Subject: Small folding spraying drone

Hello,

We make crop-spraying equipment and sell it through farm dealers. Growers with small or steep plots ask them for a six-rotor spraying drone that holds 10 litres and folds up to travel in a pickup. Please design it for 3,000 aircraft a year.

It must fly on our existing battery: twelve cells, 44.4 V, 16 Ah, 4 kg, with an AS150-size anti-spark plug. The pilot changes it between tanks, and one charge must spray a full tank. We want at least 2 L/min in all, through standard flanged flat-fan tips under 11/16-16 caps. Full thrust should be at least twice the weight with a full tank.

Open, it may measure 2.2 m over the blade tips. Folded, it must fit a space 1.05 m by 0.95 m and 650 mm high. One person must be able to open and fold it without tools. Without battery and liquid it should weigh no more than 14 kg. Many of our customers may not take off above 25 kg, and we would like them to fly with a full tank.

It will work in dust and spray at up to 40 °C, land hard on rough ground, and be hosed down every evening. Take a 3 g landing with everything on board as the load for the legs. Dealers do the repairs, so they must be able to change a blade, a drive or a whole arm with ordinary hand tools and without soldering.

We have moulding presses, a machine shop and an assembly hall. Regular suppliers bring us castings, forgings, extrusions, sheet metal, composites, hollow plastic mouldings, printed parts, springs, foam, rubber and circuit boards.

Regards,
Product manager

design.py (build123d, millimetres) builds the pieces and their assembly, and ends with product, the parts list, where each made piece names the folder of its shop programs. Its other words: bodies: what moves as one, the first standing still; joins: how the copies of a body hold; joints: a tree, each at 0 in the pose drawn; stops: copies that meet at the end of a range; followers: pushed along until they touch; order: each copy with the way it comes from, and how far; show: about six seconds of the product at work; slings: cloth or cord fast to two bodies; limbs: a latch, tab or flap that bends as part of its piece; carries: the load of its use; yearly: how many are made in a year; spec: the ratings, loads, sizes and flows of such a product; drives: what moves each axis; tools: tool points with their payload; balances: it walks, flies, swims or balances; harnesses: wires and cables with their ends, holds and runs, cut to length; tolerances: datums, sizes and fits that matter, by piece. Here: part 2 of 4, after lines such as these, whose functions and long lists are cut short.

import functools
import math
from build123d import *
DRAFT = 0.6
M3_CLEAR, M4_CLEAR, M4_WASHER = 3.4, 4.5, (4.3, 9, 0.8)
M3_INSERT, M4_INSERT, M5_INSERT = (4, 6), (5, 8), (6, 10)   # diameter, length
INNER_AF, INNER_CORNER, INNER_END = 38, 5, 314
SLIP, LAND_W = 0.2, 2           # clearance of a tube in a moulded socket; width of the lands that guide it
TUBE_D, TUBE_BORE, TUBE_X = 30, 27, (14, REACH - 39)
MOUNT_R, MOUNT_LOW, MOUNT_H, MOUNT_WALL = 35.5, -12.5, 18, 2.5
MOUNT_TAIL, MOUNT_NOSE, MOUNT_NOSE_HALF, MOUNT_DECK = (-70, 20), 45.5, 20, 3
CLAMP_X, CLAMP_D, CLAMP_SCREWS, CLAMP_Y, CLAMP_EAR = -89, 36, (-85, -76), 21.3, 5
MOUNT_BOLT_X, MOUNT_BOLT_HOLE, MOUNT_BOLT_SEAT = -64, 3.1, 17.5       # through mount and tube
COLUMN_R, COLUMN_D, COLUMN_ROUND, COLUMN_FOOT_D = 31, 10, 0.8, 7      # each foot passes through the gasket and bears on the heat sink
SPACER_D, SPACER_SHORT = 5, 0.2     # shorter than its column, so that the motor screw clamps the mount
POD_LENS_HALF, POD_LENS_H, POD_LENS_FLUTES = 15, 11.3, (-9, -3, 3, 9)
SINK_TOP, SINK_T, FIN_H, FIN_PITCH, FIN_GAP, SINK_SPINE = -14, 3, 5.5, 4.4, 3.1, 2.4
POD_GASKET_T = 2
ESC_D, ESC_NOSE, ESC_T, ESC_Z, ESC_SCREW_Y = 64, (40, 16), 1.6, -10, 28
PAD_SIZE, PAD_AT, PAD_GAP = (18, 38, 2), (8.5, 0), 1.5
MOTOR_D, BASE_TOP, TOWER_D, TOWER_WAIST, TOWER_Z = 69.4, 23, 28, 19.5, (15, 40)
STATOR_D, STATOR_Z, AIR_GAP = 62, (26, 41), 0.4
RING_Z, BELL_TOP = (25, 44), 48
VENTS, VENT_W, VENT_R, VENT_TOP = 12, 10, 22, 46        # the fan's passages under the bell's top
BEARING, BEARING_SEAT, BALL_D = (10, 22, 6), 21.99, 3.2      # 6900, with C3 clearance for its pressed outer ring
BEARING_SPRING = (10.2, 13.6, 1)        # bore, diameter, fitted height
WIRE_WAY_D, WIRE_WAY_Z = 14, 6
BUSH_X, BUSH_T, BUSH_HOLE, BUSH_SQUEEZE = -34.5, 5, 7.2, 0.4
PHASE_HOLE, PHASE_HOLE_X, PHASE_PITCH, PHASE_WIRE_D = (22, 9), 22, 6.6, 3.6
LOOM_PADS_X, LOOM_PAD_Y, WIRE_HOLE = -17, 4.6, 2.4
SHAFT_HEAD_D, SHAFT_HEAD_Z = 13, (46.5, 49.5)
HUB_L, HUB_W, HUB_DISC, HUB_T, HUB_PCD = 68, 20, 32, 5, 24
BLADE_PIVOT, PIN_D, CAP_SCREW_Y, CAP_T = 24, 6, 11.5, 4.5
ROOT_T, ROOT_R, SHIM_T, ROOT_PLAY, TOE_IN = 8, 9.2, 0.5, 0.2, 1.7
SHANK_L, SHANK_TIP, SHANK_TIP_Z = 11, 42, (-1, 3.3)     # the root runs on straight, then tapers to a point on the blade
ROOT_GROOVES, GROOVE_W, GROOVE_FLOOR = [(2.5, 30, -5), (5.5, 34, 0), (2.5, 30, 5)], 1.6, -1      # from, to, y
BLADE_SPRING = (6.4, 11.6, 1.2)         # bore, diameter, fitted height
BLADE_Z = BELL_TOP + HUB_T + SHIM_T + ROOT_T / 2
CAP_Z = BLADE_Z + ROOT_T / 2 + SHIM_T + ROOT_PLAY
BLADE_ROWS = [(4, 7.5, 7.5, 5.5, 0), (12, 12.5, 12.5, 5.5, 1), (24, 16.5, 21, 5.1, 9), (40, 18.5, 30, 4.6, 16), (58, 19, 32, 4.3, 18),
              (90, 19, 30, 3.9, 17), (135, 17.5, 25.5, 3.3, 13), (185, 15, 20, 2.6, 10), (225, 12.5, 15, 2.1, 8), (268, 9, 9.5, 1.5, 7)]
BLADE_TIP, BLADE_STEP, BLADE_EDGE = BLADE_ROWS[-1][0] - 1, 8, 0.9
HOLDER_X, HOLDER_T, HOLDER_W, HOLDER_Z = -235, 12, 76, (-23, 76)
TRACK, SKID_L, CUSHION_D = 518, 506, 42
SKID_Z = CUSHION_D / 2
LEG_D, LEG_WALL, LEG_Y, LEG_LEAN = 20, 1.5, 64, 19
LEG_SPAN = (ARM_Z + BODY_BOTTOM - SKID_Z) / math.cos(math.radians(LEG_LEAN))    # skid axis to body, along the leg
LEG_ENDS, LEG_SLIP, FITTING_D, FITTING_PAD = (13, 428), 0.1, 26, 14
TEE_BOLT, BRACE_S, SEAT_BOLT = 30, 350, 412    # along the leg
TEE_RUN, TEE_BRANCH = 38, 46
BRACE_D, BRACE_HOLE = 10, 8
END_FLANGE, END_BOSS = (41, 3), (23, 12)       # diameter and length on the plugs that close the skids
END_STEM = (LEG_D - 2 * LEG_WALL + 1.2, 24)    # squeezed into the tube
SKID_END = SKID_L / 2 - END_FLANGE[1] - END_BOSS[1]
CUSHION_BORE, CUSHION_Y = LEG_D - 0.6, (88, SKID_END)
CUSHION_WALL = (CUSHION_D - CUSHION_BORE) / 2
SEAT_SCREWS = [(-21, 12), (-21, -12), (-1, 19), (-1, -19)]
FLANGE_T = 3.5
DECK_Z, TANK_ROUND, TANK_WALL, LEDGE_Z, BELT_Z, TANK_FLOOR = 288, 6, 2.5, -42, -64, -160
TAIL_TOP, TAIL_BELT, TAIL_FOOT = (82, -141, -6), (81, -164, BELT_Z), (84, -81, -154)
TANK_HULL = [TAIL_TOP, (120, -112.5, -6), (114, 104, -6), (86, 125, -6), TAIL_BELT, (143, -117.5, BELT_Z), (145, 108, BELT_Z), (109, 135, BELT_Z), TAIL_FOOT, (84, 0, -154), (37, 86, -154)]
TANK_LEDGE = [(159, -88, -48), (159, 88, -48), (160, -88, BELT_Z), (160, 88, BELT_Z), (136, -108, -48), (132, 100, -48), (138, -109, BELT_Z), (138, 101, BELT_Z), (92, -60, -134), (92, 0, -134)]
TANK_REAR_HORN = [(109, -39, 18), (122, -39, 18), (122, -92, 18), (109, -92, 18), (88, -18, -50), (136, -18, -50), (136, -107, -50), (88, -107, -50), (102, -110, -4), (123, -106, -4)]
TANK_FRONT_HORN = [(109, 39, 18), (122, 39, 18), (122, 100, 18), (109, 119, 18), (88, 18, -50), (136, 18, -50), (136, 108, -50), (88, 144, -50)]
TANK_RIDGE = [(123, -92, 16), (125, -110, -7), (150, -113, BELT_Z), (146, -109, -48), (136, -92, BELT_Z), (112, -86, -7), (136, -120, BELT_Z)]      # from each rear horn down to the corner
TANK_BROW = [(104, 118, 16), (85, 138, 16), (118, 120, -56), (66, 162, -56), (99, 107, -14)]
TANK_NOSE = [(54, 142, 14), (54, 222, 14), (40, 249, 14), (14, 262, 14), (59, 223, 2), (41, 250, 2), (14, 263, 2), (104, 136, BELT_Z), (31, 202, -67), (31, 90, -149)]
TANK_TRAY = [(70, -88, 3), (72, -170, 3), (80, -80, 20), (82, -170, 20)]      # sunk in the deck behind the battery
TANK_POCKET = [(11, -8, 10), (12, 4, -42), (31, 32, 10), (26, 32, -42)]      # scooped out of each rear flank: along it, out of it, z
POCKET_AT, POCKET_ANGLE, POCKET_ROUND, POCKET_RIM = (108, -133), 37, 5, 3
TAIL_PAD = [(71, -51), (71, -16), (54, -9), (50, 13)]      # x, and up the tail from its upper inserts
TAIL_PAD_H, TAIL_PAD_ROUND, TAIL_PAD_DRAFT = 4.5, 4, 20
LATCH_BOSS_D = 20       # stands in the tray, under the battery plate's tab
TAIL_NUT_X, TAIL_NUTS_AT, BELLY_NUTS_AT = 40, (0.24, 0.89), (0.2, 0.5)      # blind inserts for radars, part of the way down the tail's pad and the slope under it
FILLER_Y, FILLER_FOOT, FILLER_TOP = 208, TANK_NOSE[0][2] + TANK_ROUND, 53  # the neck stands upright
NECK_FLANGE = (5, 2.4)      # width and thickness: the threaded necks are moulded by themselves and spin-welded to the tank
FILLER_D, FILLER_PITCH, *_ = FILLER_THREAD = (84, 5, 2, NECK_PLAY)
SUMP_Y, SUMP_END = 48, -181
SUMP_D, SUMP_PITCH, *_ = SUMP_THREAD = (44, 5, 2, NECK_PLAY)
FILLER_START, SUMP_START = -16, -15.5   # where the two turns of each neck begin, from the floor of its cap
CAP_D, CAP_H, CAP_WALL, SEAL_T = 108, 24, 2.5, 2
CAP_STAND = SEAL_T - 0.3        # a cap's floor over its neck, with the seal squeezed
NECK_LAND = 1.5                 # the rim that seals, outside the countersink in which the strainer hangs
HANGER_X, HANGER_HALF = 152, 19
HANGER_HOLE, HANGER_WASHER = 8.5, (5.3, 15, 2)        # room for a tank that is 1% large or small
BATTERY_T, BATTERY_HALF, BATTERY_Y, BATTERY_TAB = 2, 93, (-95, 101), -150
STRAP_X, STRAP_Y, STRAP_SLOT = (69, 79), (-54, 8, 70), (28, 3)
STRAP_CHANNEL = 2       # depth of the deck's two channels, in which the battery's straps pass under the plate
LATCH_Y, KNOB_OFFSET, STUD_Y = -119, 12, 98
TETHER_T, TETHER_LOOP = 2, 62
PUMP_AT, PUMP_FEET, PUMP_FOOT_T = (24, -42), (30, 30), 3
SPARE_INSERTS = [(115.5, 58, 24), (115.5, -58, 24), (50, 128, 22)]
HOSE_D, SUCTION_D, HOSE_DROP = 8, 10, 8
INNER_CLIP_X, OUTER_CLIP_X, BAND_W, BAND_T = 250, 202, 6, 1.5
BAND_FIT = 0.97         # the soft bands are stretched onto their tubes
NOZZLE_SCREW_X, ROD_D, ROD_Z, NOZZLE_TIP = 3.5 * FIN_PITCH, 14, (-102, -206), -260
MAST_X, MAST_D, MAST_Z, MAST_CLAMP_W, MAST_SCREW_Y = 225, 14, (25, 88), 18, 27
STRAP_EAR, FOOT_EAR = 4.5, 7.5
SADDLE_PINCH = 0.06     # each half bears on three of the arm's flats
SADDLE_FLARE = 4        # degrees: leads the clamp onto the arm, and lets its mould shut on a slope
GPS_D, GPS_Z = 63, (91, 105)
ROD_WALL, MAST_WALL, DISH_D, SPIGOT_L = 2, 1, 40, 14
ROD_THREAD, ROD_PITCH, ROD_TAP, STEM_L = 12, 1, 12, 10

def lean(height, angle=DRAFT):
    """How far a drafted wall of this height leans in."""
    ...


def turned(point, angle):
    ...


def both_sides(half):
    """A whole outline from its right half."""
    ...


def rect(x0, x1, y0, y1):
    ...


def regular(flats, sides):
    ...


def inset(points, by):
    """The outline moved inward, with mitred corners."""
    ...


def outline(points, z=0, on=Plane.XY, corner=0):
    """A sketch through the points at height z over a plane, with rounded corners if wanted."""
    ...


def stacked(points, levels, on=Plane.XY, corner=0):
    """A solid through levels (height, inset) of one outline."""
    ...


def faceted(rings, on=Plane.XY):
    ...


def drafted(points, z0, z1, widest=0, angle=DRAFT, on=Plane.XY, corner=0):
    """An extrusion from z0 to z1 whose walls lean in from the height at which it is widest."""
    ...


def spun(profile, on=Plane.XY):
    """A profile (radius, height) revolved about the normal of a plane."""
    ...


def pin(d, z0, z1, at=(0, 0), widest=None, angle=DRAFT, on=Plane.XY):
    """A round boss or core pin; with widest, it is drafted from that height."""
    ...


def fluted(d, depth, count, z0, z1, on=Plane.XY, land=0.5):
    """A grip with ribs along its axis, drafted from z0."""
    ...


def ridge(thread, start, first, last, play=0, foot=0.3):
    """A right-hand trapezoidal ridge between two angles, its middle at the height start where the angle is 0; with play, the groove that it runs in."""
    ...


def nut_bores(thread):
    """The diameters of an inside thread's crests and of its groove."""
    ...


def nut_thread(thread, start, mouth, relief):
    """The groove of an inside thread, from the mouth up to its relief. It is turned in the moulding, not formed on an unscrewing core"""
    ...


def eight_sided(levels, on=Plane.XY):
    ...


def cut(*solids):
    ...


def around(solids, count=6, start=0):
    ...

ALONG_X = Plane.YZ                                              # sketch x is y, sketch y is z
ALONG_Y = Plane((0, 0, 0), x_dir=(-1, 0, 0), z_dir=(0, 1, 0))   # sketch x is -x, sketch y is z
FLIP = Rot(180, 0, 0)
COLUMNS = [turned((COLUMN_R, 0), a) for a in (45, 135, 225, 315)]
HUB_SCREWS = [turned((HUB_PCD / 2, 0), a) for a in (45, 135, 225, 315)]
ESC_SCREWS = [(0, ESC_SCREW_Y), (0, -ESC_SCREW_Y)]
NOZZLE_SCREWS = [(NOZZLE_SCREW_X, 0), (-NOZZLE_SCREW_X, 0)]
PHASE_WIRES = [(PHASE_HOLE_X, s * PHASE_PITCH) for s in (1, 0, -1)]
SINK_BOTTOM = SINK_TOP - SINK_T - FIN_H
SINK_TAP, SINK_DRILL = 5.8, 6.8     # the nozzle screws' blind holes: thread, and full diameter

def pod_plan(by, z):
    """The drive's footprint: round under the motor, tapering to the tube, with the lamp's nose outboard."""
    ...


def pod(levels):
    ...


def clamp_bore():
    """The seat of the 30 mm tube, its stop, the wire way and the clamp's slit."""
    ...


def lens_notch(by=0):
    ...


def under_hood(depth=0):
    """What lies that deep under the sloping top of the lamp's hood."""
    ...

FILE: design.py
def mount_room():
    """The sealed room of the drive board, and the two pockets beside the tube."""
    wall, ceiling, cup = MOUNT_WALL, MOUNT_H - MOUNT_DECK, TOWER_D / 2 + 2.1
    columns = [pin(COLUMN_D, -MOUNT_H - 1, MOUNT_H, p, MOUNT_H) for p in COLUMNS]
    drum = (pin(2 * (MOUNT_R - wall), MOUNT_LOW, ceiling, widest=MOUNT_LOW) - columns).solid()
    with BuildPart() as room:
        add(pod([(MOUNT_LOW, wall), (-wall, wall + lean(MOUNT_LOW))]))
        cut(pin(CLAMP_D, CLAMP_X, -20, on=ALONG_X), pin(2 * MOUNT_R, -MOUNT_H, 0, widest=0).split(Plane.YZ, Keep.BOTTOM), drafted(rect(-23, 24, -40, 40), -MOUNT_H, 0))
        add(drum.fillet(COLUMN_ROUND, [e for e in creases(drum) if e.center().Z > MOUNT_LOW + 1]))
        add(drafted(rect(20, MOUNT_NOSE - 5.5, wall + 0.6 - MOUNT_NOSE_HALF, MOUNT_NOSE_HALF - wall - 0.6), -5, ceiling, -5, 5) & under_hood(MOUNT_DECK))
        cut(*columns, *around([drafted(rect(COLUMN_R, MOUNT_R + 8, -1.6, 1.6), -MOUNT_H, MOUNT_H, MOUNT_H)], 4, 45))
        cut(*(pin(6.6, ESC_Z + ESC_T, MOUNT_H, p, MOUNT_H) for p in ESC_SCREWS), *around([drafted(rect(ESC_SCREW_Y, MOUNT_R, -1.2, 1.2), ESC_Z + ESC_T, MOUNT_H, MOUNT_H)], 2, 90))
        cut(spun([(0, ceiling - 8), (6, ceiling - 8), (cup - 0.1, ceiling - 3), (cup, ceiling + 1), (0, ceiling + 1)]))
        add(pin(2 * MOUNT_R + 1.6, -MOUNT_H - 1, MOUNT_LOW, widest=-MOUNT_H - 1))
    return room.part


def phase_slot(grown=0):
    return Pos(PHASE_HOLE_X, 0) * SlotOverall(*(size + 2 * grown for size in PHASE_HOLE), rotation=90).face()


def make_motor_mount():
    ear, ceiling, well, slot = CLAMP_Y + 3.7, MOUNT_H - MOUNT_DECK, TOWER_D / 2 + 0.1, phase_slot()
    nose = [(24, -MOUNT_NOSE_HALF - 3), (MOUNT_NOSE - 3, 0.4 - MOUNT_NOSE_HALF), (MOUNT_NOSE - 0.6, -7), (MOUNT_NOSE - 0.6, 7), (MOUNT_NOSE - 3, MOUNT_NOSE_HALF - 0.4), (24, MOUNT_NOSE_HALF + 3)]
    with BuildPart() as mount:
        add(pod([(MOUNT_LOW, 0.2), (0, 0)]))
        add(spun([(0, 0), (MOUNT_R, 0), (MOUNT_R - 0.3, MOUNT_H - 2), (MOTOR_D / 2, MOUNT_H), (0, MOUNT_H)]))
        add(drafted(nose, 0, MOUNT_H, angle=6) & under_hood())
        add(pin(CLAMP_D, CLAMP_X, -25, on=ALONG_X))
        add(drafted(rect(CLAMP_X + 0.3, MOUNT_TAIL[0] - 2, -ear, ear), -CLAMP_EAR, CLAMP_EAR, angle=2, corner=3))
        add([spun([(0, x - 1.1), (20, x - 0.6), (20, x + 0.6), (0, x + 1.1)], ALONG_X) & pin(200, 0, 30) for x in (-47, -43, -39)])
        add([drafted(rect(x - 0.8, x + 0.8, -19, 19), 0, 11, angle=1) for x in range(-69, -50, 3)])
        cut(mount_room(), *clamp_bore(), lens_notch())
        add([pin(COLUMN_FOOT_D, SINK_TOP, MOUNT_LOW, p, MOUNT_LOW) for p in COLUMNS])
        cut(spun([(0, ceiling - 6), (5, ceiling - 6), (well, ceiling - 1.5), (well + lean(5), MOUNT_H - 0.5), (well + 0.5, MOUNT_H), (0, MOUNT_H)]))     # a blind well for the motor's spigot
        cut(*(pin(SPACER_D + 0.1, -20, 20, p, 0, -DRAFT) for p in COLUMNS), *(pin(M3_CLEAR, -6, 6, (x, s * CLAMP_Y)) for x in CLAMP_SCREWS for s in (1, -1)))
        cut(*(hole for p in ESC_SCREWS for hole in (pin(2.3, ESC_Z, 0, p), pin(3.4, 2.5, MOUNT_H, p, MOUNT_H))))
        cut(pin(MOUNT_BOLT_HOLE, -20, 20, (MOUNT_BOLT_X, 0)), *(turn * pin(8, MOUNT_BOLT_SEAT, 20, (MOUNT_BOLT_X, 0), 20, 3) for turn in (Rot(), FLIP)))
        extrude(Pos(0, 0, ceiling) * slot, MOUNT_DECK, mode=Mode.SUBTRACT)
    return mount.part


def make_drive_lens():
    with BuildPart() as lens:
        add(pod([(MOUNT_LOW, -0.3), (0, 0.1)]))
        cut(pod([(MOUNT_LOW, MOUNT_WALL), (0, MOUNT_WALL - 0.4)]))
        add(lens_notch(0.05), mode=Mode.INTERSECT)
        cut(*(pin(3, MOUNT_LOW, 0, (MOUNT_NOSE + 0.9 - 2.5 * (y / MOUNT_NOSE_HALF) ** 2, y), 0) for y in POD_LENS_FLUTES))
    return lens.part


def make_heat_sink(cast=False):
    top, under = SINK_TOP, SINK_TOP - SINK_T
    gaps, half = [(k + 0.5) * FIN_PITCH for k in range(-15, 10)], FIN_GAP / 2
    with BuildPart() as sink:
        add(pod([(SINK_BOTTOM, 1.4), (top, 0.2)]))
        cut(drafted(rect(-80, 6 - MOUNT_R, -13.2, 13.2), SINK_BOTTOM, top, SINK_BOTTOM, 3) - pin(2 * MOUNT_R + 0.8, SINK_BOTTOM, top, widest=top, angle=3))
        channels = [rect(x - (9 if x == gaps[0] else half), x + (9 if x == gaps[-1] else half), -50, 50) for x in gaps]
        reliefs = [rect(-40, -6.5 * FIN_PITCH, -13.4, 13.4), *(rect(x - 2, x + 2, 0.8 * y, 2 * y) for x, y in COLUMNS)]
        cut(*(drafted(plan, SINK_BOTTOM, under, SINK_BOTTOM, 3) for plan in channels + reliefs))
        add([drafted(rect(-6 * FIN_PITCH, 9 * FIN_PITCH, -SINK_SPINE / 2, SINK_SPINE / 2), SINK_BOTTOM, under, under, 3), *(pin(7, SINK_BOTTOM, under, p, under, 3) for p in NOZZLE_SCREWS)])
        add(drafted(rect(-4.5, 4.5, MOUNT_R - 2, MOUNT_R + 0.35), under + 0.2, top, top, 1))  # gate pad
        add(Pos(*PAD_AT) * drafted(inset(rect(-PAD_SIZE[0] / 2, PAD_SIZE[0] / 2, -PAD_SIZE[1] / 2, PAD_SIZE[1] / 2), 1), top, ESC_Z - PAD_GAP, top, 5, corner=2))
        if not cast:
            cut(*(pin(M3_CLEAR, -30, 0, p) for p in COLUMNS), *(Pos(*p, SINK_BOTTOM) * tapped_hole(3, 2.5, SINK_TAP, SINK_DRILL) for p in NOZZLE_SCREWS))
    return sink.part


def make_drive_gasket():
    """Between mount and heat sink. The mount's four feet locate it, and stop its squeeze at a quarter."""
    rim, room = (Face(pod_plan(by, 0)) for by in (-0.2, MOUNT_WALL + 0.6))
    with BuildPart() as gasket:
        with BuildSketch():
            add((rim - room) & outline(rect(0, 50, -50, 50)))
            Circle(MOUNT_R + 0.4)
            Circle(MOUNT_R - MOUNT_WALL - 0.3, mode=Mode.SUBTRACT)
            add(room & outline(rect(26, 50, -50, 50)), mode=Mode.SUBTRACT)
            with Locations(*COLUMNS):
                Circle(COLUMN_D / 2 + 0.4)
                Circle(COLUMN_FOOT_D / 2 - 0.1, mode=Mode.SUBTRACT)
        extrude(amount=POD_GASKET_T)
    return gasket.part


def make_drive_board():
    """It hangs in the mount with its solder side open until the heat sink goes on."""
    with BuildPart() as board:
        with BuildSketch():
            Circle(ESC_D / 2)
            Rectangle(ESC_NOSE[0], 2 * ESC_NOSE[1], align=(Align.MIN, Align.CENTER))
            with Locations(*COLUMNS):
                Circle(5, mode=Mode.SUBTRACT)
            with Locations(*ESC_SCREWS):
                Circle(1.6, mode=Mode.SUBTRACT)
            with Locations(*((LOOM_PADS_X, s * LOOM_PAD_Y) for s in (1, -1)), *PHASE_WIRES):
                Circle(WIRE_HOLE / 2, mode=Mode.SUBTRACT)
        extrude(amount=ESC_T)
    return board.part


def make_loom_bush():
    """Shuts the drive's wire way, and takes the loom's pull off its solder joints. The loom goes through it with its bare ends first."""
    d = WIRE_WAY_D + 2 * BUSH_SQUEEZE
    return tube(d, (d - BUSH_HOLE) / 2, 0, BUSH_T)


def make_phase_bush():
    """Seals the motor's three leads in the mount's deck."""
    slot = phase_slot(BUSH_SQUEEZE / 2)
    with BuildPart() as bush:
        with BuildSketch():
            add(slot)
            with Locations(*PHASE_WIRES):
                Circle(PHASE_WIRE_D / 2, mode=Mode.SUBTRACT)
        extrude(amount=MOUNT_DECK)
    return bush.part


def make_thermal_pad():
    with BuildPart() as pad:
        Box(*PAD_SIZE)
    return pad.part


def base_profile(stock=0):
    """Flange and bearing tower; with stock, as it is cast."""
    (z0, z1), seat, w, r, taper = TOWER_Z, BEARING_SEAT / 2 - stock, BEARING[2], TOWER_D / 2 + stock, stock
    waist, lead = TOWER_WAIST / 2 - 2 * stock, 0 if stock else 0.4
    outside = [(r, z0 - stock), (r + taper, MOUNT_H), (MOTOR_D / 2, MOUNT_H), (MOTOR_D / 2 - 0.2, BASE_TOP), (16.4, BASE_TOP), (16, STATOR_Z[0] + stock), (r + taper, STATOR_Z[0] + stock), (r, z1 + stock - lead), (r - lead, z1 + stock)]
    inside = [(seat + lead, z1 + stock), (seat, z1 + stock - lead), (seat - taper, z1 - w + stock), (waist + taper, z1 - w + stock), (waist, (z0 + z1) / 2), (waist + taper, z0 + w - stock), (seat - taper, z0 + w - stock), (seat, z0 - stock + lead), (seat + lead, z0 - stock)]
    return list(dict.fromkeys(outside + inside))


def make_motor_base(cast=False):
    length, width = PHASE_HOLE
    with BuildPart() as base:
        add(spun(base_profile(0.5 if cast else 0)))
        cut(Pos(PHASE_HOLE_X, 0) * drafted(rect(-width / 2, width / 2, -length / 2, length / 2), MOUNT_H, BASE_TOP, BASE_TOP, 4, corner=4))
        if not cast:
            cut(*(pin(3, 10, 30, p) for p in COLUMNS))
    return base.part


def make_stator():
    (z0, z1), slots = STATOR_Z, 24
    with BuildPart() as stator:
        with BuildSketch(Plane.XY.offset(z0)):
            Circle(STATOR_D / 2)
            with PolarLocations(STATOR_D / 2 - 5, slots, 180 / slots):
                Rectangle(12, 1.4, mode=Mode.SUBTRACT)
            Circle(TOWER_D / 2 + 0.02, mode=Mode.SUBTRACT)
        extrude(amount=z1 - z0)
        with BuildSketch(Plane.XY.offset(z0 - 2)):       # winding heads
            with PolarLocations(24.5, slots):
                Rectangle(9, 3.6)
        extrude(amount=z1 - z0 + 4)
    return stator.part


RING_BORE = MOTOR_D - 3


def make_magnet_ring():
    with BuildPart() as ring:
        add(spun([(RING_BORE / 2, RING_Z[0]), (MOTOR_D / 2, RING_Z[0]), (MOTOR_D / 2, RING_Z[1]), (RING_BORE / 2, RING_Z[1])]))
        with BuildSketch(Plane.XY.offset(STATOR_Z[0])):  # 28 magnets
            with PolarLocations(STATOR_D / 2 + AIR_GAP + 1, 28):
                Rectangle(2, 5.6)
        extrude(amount=STATOR_Z[1] - STATOR_Z[0])
    return ring.part


BELL_FOOT, BELL_SEAT_D = TOWER_Z[1] + BEARING_SPRING[2], 14     # the ring on which the bearings' spring bears
BELL_BOSS_D, BELL_BOSS_Z, BELL_RECESS_D, BELL_RECESS_Z = 31, STATOR_Z[1] + 1.3, STATOR_D + 1.2, 45
SPIGOT_D, SPIGOT_Z = RING_BORE - 0.04, STATOR_Z[1] + 0.5
BELL_UNDER = [(BEARING[0] / 2, BELL_FOOT), (BELL_SEAT_D / 2, BELL_FOOT), (BELL_SEAT_D / 2, BELL_BOSS_Z), (BELL_BOSS_D / 2, BELL_BOSS_Z), (BELL_BOSS_D / 2, BELL_RECESS_Z),
              (BELL_RECESS_D / 2, BELL_RECESS_Z), (BELL_RECESS_D / 2, SPIGOT_Z), (SPIGOT_D / 2, SPIGOT_Z), (SPIGOT_D / 2, RING_Z[1])]


def make_bell():
    """Its rim is a radial fan: air comes in under the magnet ring, passes the windings and is flung out under the closed top."""
    with BuildPart() as bell:
        add(spun([*BELL_UNDER, (MOTOR_D / 2, RING_Z[1]), (MOTOR_D / 2, BELL_TOP - 1), (MOTOR_D / 2 - 1, BELL_TOP), (SHAFT_HEAD_D / 2 + 0.1, BELL_TOP), (SHAFT_HEAD_D / 2 + 0.1, SHAFT_HEAD_Z[0]), (BEARING[0] / 2, SHAFT_HEAD_Z[0])]))
        cut(*(pin(3, 40, 50, p) for p in HUB_SCREWS))
        with BuildSketch(Plane.XY.offset(BELL_FOOT)):
            with PolarLocations(MOTOR_D / 2, VENTS):
                SlotCenterToCenter(MOTOR_D - 2 * VENT_R, VENT_W)
        extrude(amount=VENT_TOP - BELL_FOOT, mode=Mode.SUBTRACT)
    return bell.part


# The inner rings slide on the shaft (g6). The end screw comes tight on the shaft itself, and its washer carries the thrust into the lower bearing;
# the wave spring under the bell sets the preload.
SHAFT_END, SHAFT_TAP, JOURNAL_D, PRESS_D = TOWER_Z[0], 9, 9.99, 10.04
SHAFT_PROFILE = [(4.5, SHAFT_END), (JOURNAL_D / 2, SHAFT_END + 0.5), (JOURNAL_D / 2, BELL_FOOT - 0.3), (PRESS_D / 2, BELL_FOOT), (PRESS_D / 2, SHAFT_HEAD_Z[0]), (SHAFT_HEAD_D / 2 - 0.02, SHAFT_HEAD_Z[0]), (SHAFT_HEAD_D / 2 - 0.02, SHAFT_HEAD_Z[1])]


def make_shaft():
    with BuildPart() as shaft:
        add(spun([(0, SHAFT_END), *SHAFT_PROFILE, (0, SHAFT_HEAD_Z[1])]))
        cut(Pos(0, 0, SHAFT_END) * tapped_hole(4, 3.3, SHAFT_TAP, SHAFT_TAP + 3))
    return shaft.part


def tapped_hole(d, core, thread, depth):
    """A blind tapped hole along +z, with the drill's point."""
    return spun([(0, 0), (d / 2, 0), (d / 2, thread), (core / 2, thread), (core / 2, depth), (0, depth + 0.3 * core)])


# ---- Propeller
PILLAR, PILLAR_CORNER, PILLAR_H = (28.8, 10), 1, CAP_Z - BELL_TOP - HUB_T      # its corners are the blades' stops
HUB_RECESS, HUB_BLEND, HUB_COUNTERBORE, PIN_SEAT = 2, 9, 3, 4.3
SPRING_SEAT_D, SPRING_SEAT = 12, BLADE_SPRING[2] - ROOT_PLAY


def make_hub():
    """y through the two blade pivots."""
    with BuildPart() as hub:
        with BuildSketch() as plan:
            SlotOverall(HUB_L, HUB_W, rotation=90)
            Circle(HUB_DISC / 2)
            fillet([v for v in plan.vertices() if abs(abs(v.X) - HUB_W / 2) < 0.01 and abs(v.Y) < HUB_DISC / 2], HUB_BLEND)
        extrude(amount=HUB_T)
        with BuildSketch(Plane.XY.offset(HUB_T)):
            RectangleRounded(*PILLAR, PILLAR_CORNER, rotation=90)
        extrude(amount=PILLAR_H)
        cut(pin(SHAFT_HEAD_D, 0, HUB_RECESS), *(pin(M3_CLEAR, 0, HUB_T, p) for p in HUB_SCREWS), *(pin(6, HUB_T - HUB_COUNTERBORE, HUB_T, p) for p in HUB_SCREWS))
        cut(*(pin(PIN_D, 0, 20, (0, s * BLADE_PIVOT)) for s in (1, -1)), *(pin(3, 0, 20, (0, s * CAP_SCREW_Y)) for s in (1, -1)))
    return hub.part


CAP_RIDGE, CAP_WAIST, CAP_DIMPLE = (62, 11, 1), 13, (7, 0.4)


def make_hub_cap():
    waist = [(HUB_W, -20), (HUB_W, 20), (HUB_W / 2 + 1, 17), (CAP_WAIST / 2, 10), (CAP_WAIST / 2, -10), (HUB_W / 2 + 1, -17)]
    with BuildPart() as cap:
        with BuildSketch() as plan:
            SlotOverall(HUB_L, HUB_W, rotation=90)
            add([outline(waist), Rot(0, 0, 180) * outline(waist)], mode=Mode.SUBTRACT)
            fillet([v for v in plan.vertices() if abs(v.Y) < 20], 6)
        extrude(amount=CAP_T)
        with BuildSketch(Plane.XY.offset(CAP_T)):
            SlotOverall(*CAP_RIDGE[:2], rotation=90)
        extrude(amount=CAP_RIDGE[2])
        cut(*(pin(M3_CLEAR, 0, 9, (0, s * CAP_SCREW_Y)) for s in (1, -1)), *(pin(d, 0, depth, (0, s * BLADE_PIVOT)) for d, depth in ((PIN_D + 0.1, PIN_SEAT), (SPRING_SEAT_D, SPRING_SEAT)) for s in (1, -1)))
        cut(pin(CAP_DIMPLE[0], CAP_T + CAP_RIDGE[2] - CAP_DIMPLE[1], 9))
    return cap.part


def blade_sections():
    """Rows at even steps, on curves through the given ones that never overshoot them."""
    rates = [[(v - u) / (b[0] - a[0]) for u, v in zip(a, b)] for a, b in zip(BLADE_ROWS, BLADE_ROWS[1:])]
    slopes = [rates[0], *([2 * p * q / (p + q) if p * q > 0 else 0 for p, q in zip(a, b)] for a, b in zip(rates, rates[1:])), rates[-1]]
    for s in range(BLADE_ROWS[0][0], BLADE_ROWS[-1][0] + 1, BLADE_STEP):
        k = sum(row[0] < s for row in BLADE_ROWS[1:])
        h = BLADE_ROWS[k + 1][0] - BLADE_ROWS[k][0]
        t = (s - BLADE_ROWS[k][0]) / h
        yield [(1 + 2 * t) * (1 - t) ** 2 * a + t * (1 - t) ** 2 * h * p + t * t * (3 - 2 * t) * b + t * t * (t - 1) * h * q
               for a, b, p, q in zip(BLADE_ROWS[k], BLADE_ROWS[k + 1], slopes[k], slopes[k + 1])]


def blade_plane(row):
    """The plane of a section: its x runs along the chord to the leading edge."""
    return Plane((row[0], 0, 0), x_dir=(0, *turned((1, 0), row[4])), z_dir=(1, 0, 0))


def aerofoil(row):
    s, lead, trail, thick, _ = row
    over = 0.5 + 0.22 * min(s / 58, 1)      # the share of the thickness above the chord
    shape = [(0.06, 0.3), (0.25, 0.62), (0.5, 0.92), (0.72, 1), (0.9, 0.74), (0.975, 0.4)]
    side = lambda share: [Vector(-trail + (lead + trail) * u, math.copysign(max(abs(thick * share * t), BLADE_EDGE / 2 + 0.02), share)) for u, t in shape]
    points = [Vector(-trail, BLADE_EDGE / 2), *side(over), Vector(lead, 0), *reversed(side(over - 1)), Vector(-trail, -BLADE_EDGE / 2)]
    steps = [0, 0.06, 0.25, 0.5, 0.72, 0.9, 0.985, 1.03]
    return blade_plane(row) * Wire([Edge.make_spline(points, parameters=[*steps, *(2.06 - t for t in steps[-2::-1])]), Edge.make_line(points[-1], points[0])])


def shank_plan(z):
    by = lean(z, 3)
    r, tip = ROOT_R - by, SHANK_TIP - 2 * by
    side = [Edge.make_line((0, r), (SHANK_L, r)), Edge.make_tangent_arc((SHANK_L, r), (1, 0), (tip, 0))]
    return Pos(0, 0, z) * Wire([Edge.make_three_point_arc((0, -r), (-r, 0), (0, r)), *side, *(e.mirror(Plane.XZ) for e in side)])


def blade_shank():
    """The eye and the thick root behind it, whose flanks meet the hub's pillar."""
    h, (low, high) = ROOT_T / 2, SHANK_TIP_Z
    side = [(-ROOT_R - 1, -h), (SHANK_L + 1, -h), (SHANK_TIP + 1, low), (SHANK_TIP + 1, high), (SHANK_L + 1, h), (-ROOT_R - 1, h)]
    return Solid.make_loft([shank_plan(z) for z in (-h - 1, 0, h + 1)], ruled=True) & stacked(side, [(-HUB_W, 0), (HUB_W, 0)], Plane.XZ)


def root_grooves():
    """They core the thick root from below, along the pull and outboard of the eye."""
    return [drafted(rect(x0, x1, y - GROOVE_W / 2, y + GROOVE_W / 2), -ROOT_T, GROOVE_FLOOR, GROOVE_FLOOR, -2, corner=0.7) for x0, x1, y in ROOT_GROOVES]


@functools.cache
def make_blade_ccw():
    """x from the pivot to the tip; the leading edge is on +y."""
    with BuildPart() as blade:
        add(Solid.make_loft([aerofoil(row) for row in blade_sections()]))
        with BuildSketch():
            with Locations((BLADE_TIP - 12, 0)):
                Rectangle(20, 30, align=(Align.MIN, Align.CENTER))
                Circle(12, mode=Mode.SUBTRACT)
        extrude(amount=5, both=True, mode=Mode.SUBTRACT)
        add(blade_shank())
        cut(pin(PIN_D + 0.2, -5, 5), *root_grooves())
    return blade.part


def make_blade_cw():
    with BuildPart() as blade:
        mirror(make_blade_ccw(), Plane.XZ)
    return blade.part


def make_blade_holder():
    (low, high), half = HOLDER_Z, HOLDER_W / 2
    blade_y = BLADE_PIVOT - lean(HOLDER_X + HOLDER_T / 2, TOE_IN)
    with BuildPart() as holder:
        with BuildSketch():
            add(outline(both_sides([(half - 16, low), (half, low + 22), (half, high)]), corner=8))
            Circle(TUBE_D / 2 - 0.5, mode=Mode.SUBTRACT)
            add(outline(both_sides([(12, low - 1), (8, -10)])), mode=Mode.SUBTRACT)
            with PolarLocations(TUBE_D / 2 + 1, 4, 0, 240):
                Rectangle(8, 5, mode=Mode.SUBTRACT)
            with Locations((blade_y + 0.5, BLADE_Z + 0.5), (-blade_y - 0.5, BLADE_Z + 0.5)):
                SlotOverall(30, 6.5, mode=Mode.SUBTRACT)
                with Locations((-10, 3), (0, 3), (10, 3)):
                    Rectangle(6, 6.5, mode=Mode.SUBTRACT)
        extrude(amount=HOLDER_T)
    return holder.part


# ---- Landing gear
HANGER_S = (DECK_Z + LEDGE_Z - SKID_Z) / math.cos(math.radians(LEG_LEAN))      # where the leg passes the tank's ledge
HANGER_REACH = TRACK / 2 - HANGER_S * math.sin(math.radians(LEG_LEAN)) - HANGER_X
HANGER_BOLT = HANGER_S + 20
LEG_HOLES = [(HANGER_BOLT, 3.2), (BRACE_S, BRACE_HOLE), (SEAT_BOLT, 3.2)]
LEVEL = Plane(Rot(0, LEG_LEAN, 0))       # a level plane, seen from a leg whose axis is z


def tube(d, wall, z0, z1):
    with BuildPart() as length:
        with BuildSketch(Plane.XY.offset(z0)):
            Circle(d / 2)
            Circle(d / 2 - wall, mode=Mode.SUBTRACT)
        extrude(amount=z1 - z0)
    return length.part


def make_leg():
    """z up the leg from the skid's axis, x outboard."""
    with BuildPart() as leg:
        add(tube(LEG_D, LEG_WALL, *LEG_ENDS))
        cut(pin(3.2, -20, 20, (0, TEE_BOLT), on=ALONG_X), *(pin(d, -20, 20, (0, s), on=ALONG_Y) for s, d in LEG_HOLES))
    return leg.part


def make_skid():
    with BuildPart() as skid:
        add(tube(LEG_D, LEG_WALL, -SKID_END, SKID_END))
        cut(*(pin(3.2, -20, 20, (0, s * LEG_Y), on=ALONG_X) for s in (1, -1)))
    return skid.part


BRACE_HALF, BRACE_END, BRACE_TAP = LEG_Y - LEG_D / 2, LEG_Y + LEG_D / 2, 9


def make_leg_brace():
    """Its spigots pass right through the legs, so that the screws come tight without crushing the tubes."""
    with BuildPart() as brace:
        Cylinder(BRACE_D / 2, 2 * BRACE_HALF)
        Cylinder((BRACE_HOLE - LEG_SLIP) / 2, 2 * BRACE_END)
        chamfer([e for e in brace.edges() if abs(e.center().Z) > BRACE_END - 0.1], 0.3)
        cut(*(end * Pos(0, 0, -BRACE_END) * tapped_hole(4, 3.3, BRACE_TAP, BRACE_TAP + 3) for end in (Rot(), FLIP)), pin(3, -9, 9, on=ALONG_X))
    return brace.part


def make_skid_cushion():
    return tube(CUSHION_D, CUSHION_WALL, *CUSHION_Y)

def make_skid_plug():
    """Its flange keeps the cushion on, and its boss takes knocks on the skid's end."""
    r, flange, boss, t = LEG_D / 2 - LEG_WALL, END_FLANGE[0] / 2, END_BOSS[0] / 2, END_FLANGE[1]
    top, stem, depth = t + END_BOSS[1], END_STEM[0] / 2, END_STEM[1]
    with BuildPart() as plug:
        add(spun([(0, top), (boss - lean(END_BOSS[1], 1), top), (boss, t), (flange, t), (flange, 0), (stem, 0), (stem, 2 - depth), (r - 0.8, -depth), (r - 3.2, -depth), (r - 3.6, top - 4), (0, top - 4)]))
        fillet([e for e in plug.edges().filter_by(GeomType.CIRCLE) if e.arc_center.Z > 1 and e.radius > r], 1.5)
    return plug.part


def leg_bore(mouth, floor):
    """The drafted seat of a 20 mm tube along z, with its lead-in."""
    r, lead = (LEG_D + LEG_SLIP) / 2, math.copysign(0.5, floor - mouth)
    return spun([(0, mouth), (r + lean(floor - mouth) + 0.5, mouth), (r + lean(floor - mouth), mouth + lead), (r, floor), (0, floor)])


def tee_throat():
    return pin(LEG_D - 4, 4, LEG_ENDS[0], widest=LEG_ENDS[0])


def make_skid_tee():
    """The skid runs along y, the leg up z."""
    with BuildPart() as tee:
        add([pin(FITTING_D + 0.6, -TEE_RUN / 2, TEE_RUN / 2, on=ALONG_Y), pin(FITTING_D, 0, TEE_BRANCH)])
        add([pin(9.5, -FITTING_PAD, FITTING_PAD, (0, z), 0, 2, ALONG_X) for z in (0, TEE_BOLT)])
        cut(leg_bore(TEE_BRANCH, LEG_ENDS[0]), tee_throat(), ALONG_Y * leg_bore(TEE_RUN / 2, -TEE_RUN / 2))
        cut(*(pin(3.2, -20, 20, (0, z), on=ALONG_X) for z in (0, TEE_BOLT)))
    return tee.part


def leg_flange(plan, side):
    """A level flange on a leg's axis, above (1) or below (-1) the level plane; its rim is drafted along the leg."""
    shift = Pos(0, 0, side * FLANGE_T / math.cos(math.radians(LEG_LEAN)))
    return Solid.make_loft([outline(plan, 0, LEVEL, 5).outer_wire(), shift * outline(inset(plan, 0.1), 0, LEVEL, 4.9).outer_wire()], ruled=True)


def leg_socket(side, length):
    """The outside of a socket that stands on such a flange, with flats for its cross bolt."""
    z0, z1 = sorted((-8 * side, length * side))
    with BuildPart() as socket:
        add([pin(FITTING_D + 1, z0, z1, widest=-8 * side), drafted(rect(-4.5, 4.5, -FITTING_PAD - 0.3, FITTING_PAD + 0.3), z0, z1, -8 * side)])
        split(bisect_by=LEVEL, keep=Keep.TOP if side > 0 else Keep.BOTTOM)
    return socket.part


SEAT_L, HANGER_L = 42, 32


def make_leg_seat(moulded=False):
    """z up the leg from the body's underside."""
    plan = [(-27, -17), (-1, -25), (16, -15), (16, 15), (-1, 25), (-27, 17)]
    with BuildPart() as seat:
        add([leg_flange(plan, -1), leg_socket(-1, SEAT_L)])
        add(faceted([[(-25, -1.3, 7), (-12, -1.3, 3), (-12, 1.3, 3), (-25, 1.3, 7)], [(-12.65, -0.8, -29.8), (-12, -0.8, -30), (-12, 0.8, -30), (-12.65, 0.8, -29.8)]]))
        cut(leg_bore(-SEAT_L, LEG_ENDS[1] - LEG_SPAN), pin(LEG_D - 1.5, -20, 10, widest=-20))
        if not moulded:
            cut(pin(3.2, -20, 20, (0, SEAT_BOLT - LEG_SPAN), on=ALONG_Y), *(pin(M3_CLEAR, -FLANGE_T - 0.5, 1, p, on=LEVEL) for p in SEAT_SCREWS))
    return seat.part


HANGER_SCREWS = [(-HANGER_REACH, s * HANGER_HALF) for s in (1, -1)]


def make_tank_hanger(moulded=False):
    """z up the leg from the tank's ledge. It fits any leg: the hole that lies clear of brace and body takes the screw."""
    x, y = -HANGER_REACH - 8, HANGER_HALF + 9
    plan = [(x, -y), (-16, -y), (17, -14), (17, 14), (-16, y), (x, y)]
    with BuildPart() as hanger:
        add([leg_flange(plan, 1), leg_socket(1, HANGER_L)])
        add([Pos(0, s * 6) * faceted([[(-31, -1.3, 12), (-10, -1.3, 5), (-10, 1.3, 5), (-31, 1.3, 12)], [(-11.5, -0.9, 30.5), (-10, -0.9, 30), (-10, 0.9, 30), (-11.5, 0.9, 30.5)]]) for s in (1, -1)])
        cut(leg_bore(HANGER_L, HANGER_L / 2), leg_bore(-10, HANGER_L / 2))
        if not moulded:
            cut(pin(3.2, -20, 20, (0, HANGER_BOLT - HANGER_S), on=ALONG_Y), *(pin(HANGER_HOLE, -1, FLANGE_T + 0.5, p, on=LEVEL) for p in HANGER_SCREWS))
    return hanger.part


def eye(bore, wall, at=(0, 0), width=BAND_W):
    """A band that grips at its middle, drafted to both edges."""
    r, h, d = bore / 2, width / 2, lean(width / 2, 1)
    return Pos(*at) * spun([(r, 0), (r + d, -h), (r + wall - d, -h), (r + wall, 0), (r + wall - d, h), (r + d, h)])


def hose_eye(across):
    """The hose's loop under a band that fits a tube of that width."""
    return [eye(HOSE_D, BAND_T, (0, -across / 2 - HOSE_DROP)), drafted(rect(-1.5, 1.5, -across / 2 - HOSE_DROP + HOSE_D / 2 + 0.5, -across / 2 - 0.5), -BAND_W / 2, BAND_W / 2, angle=1)]


def make_outer_hose_clip():
    with BuildPart() as clip:
        add([eye(TUBE_D * BAND_FIT, BAND_T + 0.4), *hose_eye(TUBE_D)])
    return clip.part


def make_leg_hose_clip():
    with BuildPart() as clip:
        add([eye(LEG_D * BAND_FIT, BAND_T + 0.4), *hose_eye(LEG_D)])
    return clip.part


def make_inner_hose_clip():
    h, d = BAND_W / 2, 2 * lean(BAND_W / 2, 1)
    with BuildPart() as clip:
        add([eight_sided([(-h, INNER_AF + 2 * BAND_T - d), (0, INNER_AF + 2 * BAND_T), (h, INNER_AF + 2 * BAND_T - d)]), *hose_eye(INNER_AF)])
        cut(eight_sided([(z, INNER_AF * BAND_FIT + more) for z, more in ((-h, d), (0, 0), (h, d))]))
    return clip.part


MAIN_PLUG, PLUG_PITCH = (25, 12, 36), 12     # AS150
PLUG_OFFSET, PLUG_DROP, PLUG_HOLDER_W = 34, 6, 14
PLUG_SCREW_Y, PLUG_EAR = 16, 3.5
PLUG_FLANGE, PLUG_BOLT_X, PLUG_BOSS_D = (48, 12, 3), 19, 8      # the plug's own mounting flange
PLUG_BOLTS = [(s * PLUG_BOLT_X, -PLUG_OFFSET) for s in (1, -1)]


def make_plug_holder(moulded=False):
    """A slit clamp on the leg with a frame for the battery plug, far enough out for a hand round its other half.
    The plug's flange bears on the frame when the battery is pulled off, and two bolts hold it when the battery is pushed on."""
    frame, h = rect(-MAIN_PLUG[0] / 2, MAIN_PLUG[0] / 2, -PLUG_OFFSET - MAIN_PLUG[1] / 2, -PLUG_OFFSET + MAIN_PLUG[1] / 2), PLUG_HOLDER_W / 2
    with BuildPart() as holder:
        add([eye(LEG_D + LEG_SLIP, 2.2, width=PLUG_HOLDER_W), tube(LEG_D + 2, 0.98, -3, 3), drafted(inset(frame, -2.2), -h, h, angle=1, corner=2),
             *(drafted(rect(x - 1.3, x + 1.3, MAIN_PLUG[1] / 2 + 1 - PLUG_OFFSET, -9.8), -h, h, angle=1) for x in (-4.5, 4.5))])
        add(drafted(rect(-PLUG_EAR, PLUG_EAR, LEG_D / 2 + 0.6, PLUG_SCREW_Y + 4.5), -h, h))
        add([*(pin(PLUG_BOSS_D, 0, h, p, 0, 1) for p in PLUG_BOLTS), drafted(rect(-PLUG_BOLT_X, PLUG_BOLT_X, -PLUG_OFFSET - 2.5, -PLUG_OFFSET + 2.5), 0, h, angle=1)])
        cut(drafted(inset(frame, -SLIP), -h, h, angle=-DRAFT), drafted(rect(-0.7, 0.7, 0, 30), -h, h, angle=-DRAFT), *(pin(M3_CLEAR, 0, h, p) for p in PLUG_BOLTS))
        if not moulded:
            cut(pin(M3_CLEAR, -9, 9, (PLUG_SCREW_Y, 0), on=ALONG_X))
    return holder.part


# ---- Tank
def on_slope(top, foot, parts, raised=0):
    """Pairs of seats on the tank's skin, part of the way from one corner of a block down to another."""
    top, foot = (Vector(0, y, z) for _, y, z in (top, foot))
    return [Plane(top + (foot - top) * part, x_dir=(1, 0, 0), z_dir=(foot - top).cross(Vector(1, 0))).location * Pos(s * TAIL_NUT_X, 0, TANK_ROUND + raised) for part in parts for s in (1, -1)]


TANK_HANGERS = [Pos(sx * HANGER_X, sy * (LEG_Y + HANGER_HALF), LEDGE_Z) for sx in (1, -1) for sy in (1, -1)]
PUMP_SCREWS = [(PUMP_AT[0] + sx * PUMP_FEET[0], PUMP_AT[1] + sy * PUMP_FEET[1]) for sx in (1, -1) for sy in (1, -1)]
TANK_INSERTS = [Pos(0, LATCH_Y), Pos(0, STUD_Y), *(Pos(*p) for p in both_sides(SPARE_INSERTS)), *(Pos(*p, TANK_FLOOR) * FLIP for p in PUMP_SCREWS)]
TAIL_NUTS = [*on_slope(TAIL_TOP, TAIL_BELT, TAIL_NUTS_AT, TAIL_PAD_H), *on_slope(TAIL_BELT, TAIL_FOOT, BELLY_NUTS_AT)]
CAP_SEAT = FILLER_TOP + CAP_STAND
NECKS = [(Pos(0, FILLER_Y, FILLER_FOOT), FILLER_D), (Pos(0, SUMP_Y, TANK_FLOOR) * FLIP, SUMP_D)]
FILLER_L, SUMP_L = FILLER_TOP - FILLER_FOOT, TANK_FLOOR - SUMP_END


def rounded_block(points, radius):
    with BuildPart() as block:
        ConvexPolyhedron(points)
        offset(amount=radius, kind=Kind.ARC)
    return block.part


def creases(solid, angle=5):
    """The edges at which its faces turn by more than the angle."""
    sides = {}
    for face in solid.faces():
        for edge in face.edges():
            sides.setdefault(edge, []).append(face)
    return [e for e, faces in sides.items() if any(faces[0].normal_at(e @ t).get_angle(faces[-1].normal_at(e @ t)) > angle for t in (0.02, 0.5, 0.98))]


def insert_boss(size, wall):
    """The blind seat of an insert or, with a wall, the boss that closes over it inside the tank."""
    r, floor, blend = size[0] / 2 + wall, -size[1] - 1 - wall, 0.55 * wall
    return spun([(0, floor), (r - blend, floor), (r, floor + blend), (r, -1.5 * wall), (r + wall, -wall / 2), (0, -wall / 2)]) if wall else pin(2 * r, floor, 1)


def left_and_right(points):
    return [[(s * x, y, z) for x, y, z in points] for s in (1, -1)]


def tail_pad(wall):
    """The stepped pad on the tail, on which a radar's bracket would seat."""
    face = Plane(TAIL_NUTS[0] * Pos(-TAIL_NUT_X, 0, -wall))
    with BuildPart() as pad:
        with BuildSketch(face):
            add(outline(both_sides(TAIL_PAD), corner=2 * TAIL_PAD_ROUND))
            if wall:
                offset(amount=-lean(wall, 45 - TAIL_PAD_DRAFT / 2))
        extrude(amount=-4 * TAIL_PAD_H, taper=-TAIL_PAD_DRAFT)
        fillet(pad.faces().sort_by(Axis(face.origin, face.z_dir))[-1].edges(), TAIL_PAD_ROUND - wall)
    return pad.part


@functools.cache
def tank_skin(wall=0):
    """The tank's outside or, with a wall, its inside."""
    with BuildPart() as skin:
        add(rounded_block(both_sides(TANK_HULL), TANK_ROUND - wall))
        cut(rounded_block(both_sides(TANK_TRAY), TANK_ROUND + wall))
        cut(*(Pos(s * POCKET_AT[0], POCKET_AT[1]) * Rot(0, 0, 180 + s * POCKET_ANGLE) * rounded_block(both_sides(TANK_POCKET), POCKET_ROUND + wall) for s in (1, -1)))
        if not wall:
            fillet(creases(skin.part), POCKET_RIM)
        add([tail_pad(wall), pin(LATCH_BOSS_D - 2 * lean(wall, 45 / 2), -wall - 6, -wall, (0, LATCH_Y), -wall, -45)])
        for points in (*map(both_sides, (TANK_LEDGE, TANK_BROW, TANK_NOSE)), *(p for block in (TANK_REAR_HORN, TANK_FRONT_HORN, TANK_RIDGE) for p in left_and_right(block))):
            add(rounded_block(points, TANK_ROUND - wall))
        cut(*(seat * insert_boss(size, wall) for size, seats in ((M4_INSERT, TANK_INSERTS + TAIL_NUTS), (M5_INSERT, TANK_HANGERS)) for seat in seats))
        cut(*(stacked(rect(s * (STRAP_X[0] - 2), s * (STRAP_X[1] + 2), STRAP_Y[0] - 14, STRAP_Y[-1] + 14), [(-STRAP_CHANNEL - wall, -wall / 4), (0.5 - wall, -4.5 - wall / 4)]) for s in (1, -1)))
    return skin.part


def make_tank():
    with BuildPart() as tank:
        add(tank_skin())
        cut(tank_skin(TANK_WALL))
        cut(*(seat * pin(d, -TANK_WALL - 0.1, 1) for seat, d in NECKS))
    return tank.part


def neck_bore(d, length):
    """Drafted from the countersink in which the strainer hangs."""
    r, lip, end = d / 2 - TANK_WALL, d / 2 - NECK_LAND, -length - TANK_WALL
    return spun([(0, 0), (lip, 0), (r, r - lip), (r + lean(end), end), (0, end)])


def threaded_neck(thread, start, length):
    """z from its mouth. A pilot centres it in the sawn hole while its flange is welded."""
    r, (width, t) = thread[0] / 2, NECK_FLANGE
    pilot, end = r - SLIP / 2, -length - TANK_WALL
    with BuildPart() as neck:
        add(spun([(0, 0), (r, 0), (r, t - length), (r + width, t - length - lean(width, 6)), (r + width, -length), (pilot, -length), (pilot - lean(TANK_WALL, 3), end), (0, end)]))
        add([Pos(0, 0, CAP_STAND) * turn for turn in ridge(thread, start, 30, 750)])
        cut(neck_bore(2 * r, length))
    return neck.part


def make_filler_neck():
    return threaded_neck(FILLER_THREAD, FILLER_START, FILLER_L)


def make_sump_neck():
    return threaded_neck(SUMP_THREAD, SUMP_START, SUMP_L)


CAP_BOSS_D, CAP_BOSS_H = 24, 4.5
FILLER_RELIEF, SUMP_RELIEF = ((-1.5 * pitch, -0.3) for pitch in (FILLER_PITCH, SUMP_PITCH))


def make_filler_cap(moulded=False):
    """z from the inside of its top. An inner skirt carries the thread, a scalloped outer one is the grip."""
    r, neck, low = CAP_D / 2, nut_bores(FILLER_THREAD)[0] / 2, CAP_WALL - CAP_H
    with BuildPart() as cap:
        add(spun([(0, low), (r, low), (r - 0.5, CAP_WALL - 2), (r - 2.5, CAP_WALL), (0, CAP_WALL)]))
        cut(*around([pin(44, low + 3, 9, (r + 20, 0), 9, 1)], 12))
        add([*around([drafted(rect(18, r - 9, -1.2, 1.2), CAP_WALL, CAP_WALL + 1.2, CAP_WALL, 20)]), spun([(r - 10, CAP_WALL), (r - 9.5, CAP_WALL + 1.5), (r - 7.5, CAP_WALL + 1.5), (r - 7, CAP_WALL)])])
        add(pin(CAP_BOSS_D, CAP_WALL, CAP_WALL + CAP_BOSS_H, widest=CAP_WALL, angle=1))
        cut(spun([(0, low), (neck + 1.4, low), (neck + lean(low), low + 0.8), (neck, 0), (0, 0)]), spun([(neck + 3.9, low), (r - 3.8, low), (r - 4.3, 0), (neck + 4.2, 0)]))
        cut(pin(CAP_BOSS_D - 6, 0, 9, widest=0))
        if not moulded:
            cut(*nut_thread(FILLER_THREAD, FILLER_START, low, FILLER_RELIEF))
    return cap.part


def make_vent_plug(moulded=False):
    """Holds the tether on the cap. Its duckbill lets air into the tank, and liquid presses it shut; the slit is cut after moulding."""
    r, bead = CAP_BOSS_D / 2 - 3, -CAP_WALL - CAP_BOSS_H
    with BuildPart() as plug:
        add(spun([(0, 2.5), (14, 2.5), (15, 1.5), (15, 0), (r + 0.3, 0), (r + 0.3, bead), (r + 0.8, bead), (r + 0.8, bead - 0.5), (r - 0.6, bead - 2.5), (r - 2, bead - 2.5), (r - 2.2, 0), (0, 0)]))
        add(pin(9, bead, 0.5, widest=0.5, angle=2) & stacked(both_sides([(0.9, bead), (2.9, 0.5)]), [(-9, 0), (9, 0)], Plane.XZ))
        cut(pin(7, bead + 1, 3, widest=3, angle=2) & stacked(both_sides([(0.2, bead + 1), (2.5, 3)]), [(-9, 0), (9, 0)], Plane.XZ))
        if not moulded:
            cut(stacked(rect(-0.05, 0.05, -3, 3), [(bead - 1, 0), (bead + 1.5, 0)]))
    return plug.part


TETHER_Z = (26, CAP_SEAT + CAP_WALL + CAP_BOSS_H - TETHER_T - 0.2)       # undersides of its two eyes
TETHER_EYES, TETHER_W = ((FILLER_D - 1.8, FILLER_D + 16), (CAP_BOSS_D + 0.6, CAP_BOSS_D + 10)), 14


def make_tether():
    """y from the filler's axis."""
    low, high = TETHER_Z
    r = (high - low - TETHER_T) / 2
    with BuildPart() as tether:
        for z, (bore, d) in zip(TETHER_Z, TETHER_EYES):
            with BuildSketch(Plane.XY.offset(z)):
                Circle(d / 2)
                Rectangle(TETHER_W, TETHER_LOOP, align=(Align.CENTER, Align.MIN))
                Circle(bore / 2, mode=Mode.SUBTRACT)
            extrude(amount=TETHER_T)
        revolve(outline(rect(-TETHER_W / 2, TETHER_W / 2, low, low + TETHER_T), TETHER_LOOP, ALONG_Y), Axis((0, TETHER_LOOP, high - r), (1, 0, 0)), 180)
    return tether.part


def make_filler_seal():
    return tube(FILLER_D + 5.4, 7, 0, SEAL_T)


def make_sump_seal():
    return tube(SUMP_D + 5.4, 6, 0, SEAL_T)


SUMP_CAP_D, SUMP_CAP_H = 56.5, 19.5
OUTLET_THREAD, OUTLET_PITCH, OUTLET_CORE = 13.2, 1.337, 11.8    # G1/4


def make_sump_cap(moulded=False):
    """z from the inside of its floor, downward."""
    r, rim = nut_bores(SUMP_THREAD)[0] / 2, -SUMP_CAP_H
    with BuildPart() as cap:
        add([spun([(0, rim), (r + 4.3, rim), (r + 4, 1.5), (r + 3, CAP_WALL), (10, CAP_WALL), (9.8, 9), (0, 9)]), fluted(SUMP_CAP_D, 2.4, 18, rim, 0, land=0.3)])
        cut(spun([(0, rim), (r + 1.3, rim), (r + lean(rim), rim + 0.8), (r, 0), (0, 0)]), pin(OUTLET_CORE - 0.4, 0, 9, widest=9))
        if not moulded:
            cut(*nut_thread(SUMP_THREAD, SUMP_START, rim, SUMP_RELIEF), pin(OUTLET_THREAD, 0, 9))
    return cap.part


def make_battery_plate():
    (rear, front), half = BATTERY_Y, BATTERY_HALF
    with BuildPart() as plate:
        with BuildSketch():
            add(outline(both_sides([(20, BATTERY_TAB), (34, rear), (half, rear), (half, front - 12), (half - 12, front)]), corner=8))
            with Locations((0, LATCH_Y - KNOB_OFFSET + 2)):
                Circle(10.5, mode=Mode.SUBTRACT)
            with Locations((0, LATCH_Y - 4)):
                SlotOverall(23, 15, rotation=90, mode=Mode.SUBTRACT)
            with Locations((0, STUD_Y + 8)):
                SlotCenterToCenter(16, 8.4, rotation=90, mode=Mode.SUBTRACT)
            for s in (1, -1):
                with Locations(*((s * 36, y) for y in range(-56, 73, 16))):
                    SlotOverall(42, 5, rotation=-s * 35, mode=Mode.SUBTRACT)
                with Locations(*((s * x, y) for x in STRAP_X for y in STRAP_Y)):
                    SlotOverall(*STRAP_SLOT, rotation=90, mode=Mode.SUBTRACT)
            with Locations((0, -54), (0, 8), (0, 62)):
                SlotOverall(26, 4, rotation=90, mode=Mode.SUBTRACT)
        extrude(amount=BATTERY_T)
    return plate.part


LATCH_Z, LATCH_SPRING = (BATTERY_T + 0.3, BATTERY_T + 4.3), (7.3, 11, 0.7)
STUD_NECK, BUSH_NECK = BATTERY_T + 1.4, LATCH_Z[1] + LATCH_SPRING[2]       # under the stud's head the plate can tilt clear of the latch
STUD_PROFILE = [(4, 0), (4, STUD_NECK), (7, STUD_NECK), (7, STUD_NECK + 2)]
BUSH_PROFILE = [(3.5, 0), (3.5, BUSH_NECK), (5.5, BUSH_NECK), (5.5, BUSH_NECK + 1)]
KNOB_PROFILE = [(2.6, -3.8), (3.02, -3.3), (3.02, 0), (6, 0), (6, 9), (7, 9), (7, 13)]     # its spigot is knurled


def headed_bush(profile):
    with BuildPart() as bush:
        add(spun([(M4_CLEAR / 2, 0), *profile, (M4_CLEAR / 2, profile[-1][1])]))
    return bush.part


def make_plate_stud():
    return headed_bush(STUD_PROFILE)


def make_latch_bush():
    """The latch turns on it, so that its screw is tight whatever the latch does."""
    return headed_bush(BUSH_PROFILE)


def make_latch():
    """A turn button: its end lies over the battery plate, or over the keyhole to free it."""
    with BuildPart() as latch:
        add(drafted(rect(-7, 7, -7, KNOB_OFFSET + 7), *LATCH_Z, LATCH_Z[0], 2, corner=6.8))
        add(pin(13.5, 0, LATCH_Z[0], widest=LATCH_Z[0], angle=2))
        cut(pin(2 * BUSH_PROFILE[0][0] + SLIP, 0, 9, widest=LATCH_Z[0], angle=-DRAFT), pin(6, 0, 9, (0, KNOB_OFFSET)))
    return latch.part


def make_latch_knob():
    with BuildPart() as knob:
        add(spun([(0, KNOB_PROFILE[0][1]), *KNOB_PROFILE, (0, KNOB_PROFILE[-1][1])]))
    return knob.part


# ---- Nozzle drops and masts
BOOT_L, BOOT_FLANGE = 40, 3
BOOT_SOCKET, BOOT_WEB, BOOT_EYE, EYELET_D = 20, 4, 10, 4.5     # the inlet's head buttons through the eye in the web
STEM_FLATS, BOOT_SQUEEZE = 11, 0.6      # two flats keep the drop from turning in the boot


def flatted(d, flats, z0, z1):
    return pin(d, z0, z1) & stacked(rect(-d, d, -flats / 2, flats / 2), [(z0, 0), (z1, 0)])


def make_nozzle_holder():
    """A rubber boot that lets the drop give way when it is struck; z from the heat sink, downward."""
    with BuildPart() as boot:
        with BuildSketch():
            SlotOverall(2 * NOZZLE_SCREW_X + 12, 24)
            with Locations(*NOZZLE_SCREWS):
                Circle(EYELET_D / 2, mode=Mode.SUBTRACT)
        extrude(amount=BOOT_FLANGE)
        add(spun([(0, BOOT_FLANGE), (11.5, BOOT_FLANGE), (9.5, BOOT_L), (0, BOOT_L)]))
        cut(flatted(ROD_D - BOOT_SQUEEZE, STEM_FLATS - BOOT_SQUEEZE, BOOT_L - BOOT_SOCKET, BOOT_L), pin(BOOT_EYE, 0, BOOT_L), pin(ROD_D + 1, 0, BOOT_L - BOOT_SOCKET - BOOT_WEB, widest=0, angle=2))
    return boot.part


def make_drop_rod():
    with BuildPart() as rod:
        add(tube(ROD_D, ROD_WALL, *sorted(ROD_Z)))
        cut(*(Pos(0, 0, z) * end * tapped_hole(ROD_THREAD, ROD_THREAD - ROD_PITCH, ROD_TAP, ROD_TAP + 3) for z, end in zip(ROD_Z, (FLIP, Rot()))))
    return rod.part


def saddle_room(half):
    flat, corner = regular(INNER_AF, 8)[0]
    return stacked(both_sides([(flat + lean(2 * corner, SADDLE_FLARE), -corner), (flat, corner - SADDLE_PINCH), (corner, flat - SADDLE_PINCH)]), [(-half, 0), (half, 0)], ALONG_X, INNER_CORNER)


MAST_SCREWS = [(0, MAST_SCREW_Y), (0, -MAST_SCREW_Y)]


def mast_clamp_half():
    """A saddle over the inner arm, with two ears; 1 mm stays between the halves."""
    half, ear = MAST_CLAMP_W / 2, MAST_SCREW_Y + 5
    flat, corner = regular(INNER_AF, 8)[0]
    with BuildPart() as saddle:
        extrude(outline(both_sides([(ear, 0.5), (ear - 0.2, STRAP_EAR), (flat + 3.2, STRAP_EAR), (flat + 3, corner + 1.3), (corner + 1.3, flat + 3)]), on=ALONG_X), half, both=True)
        add(drafted(rect(-half, half, -ear, ear), 0.5, 30, 0.5, 1, corner=5), mode=Mode.INTERSECT)
        cut(saddle_room(half))
    return saddle.part


def make_mast_strap():
    with BuildPart() as strap:
        add(mast_clamp_half())
        cut(*(pin(M3_CLEAR, 0, 9, p) for p in MAST_SCREWS))
    return strap.part


def make_mast_foot(moulded=False):
    top = INNER_AF / 2 + 3
    with BuildPart() as foot:
        add([mast_clamp_half(), *(pin(7.4, STRAP_EAR, FOOT_EAR, p, STRAP_EAR, 3) for p in MAST_SCREWS)])
        add(spun([(3.3, top), (8.4, top), (7.6, MAST_Z[0]), (5.97, MAST_Z[0]), (5.8, MAST_Z[0] + SPIGOT_L), (3.5, MAST_Z[0] + SPIGOT_L)]))
        cut(*(pin(2.3 if moulded else 3, 0, 9, p) for p in MAST_SCREWS))
    return foot.part


def make_mast():
    return tube(MAST_D, MAST_WALL, *MAST_Z)


def make_mast_dish():
    with BuildPart() as dish:
        add(spun([(3.7, GPS_Z[0]), (DISH_D / 2, GPS_Z[0]), (DISH_D / 2 - 0.1, MAST_Z[1]), (5.97, MAST_Z[1]), (5.8, MAST_Z[1] - SPIGOT_L), (3.5, MAST_Z[1] - SPIGOT_L)]))
    return dish.part
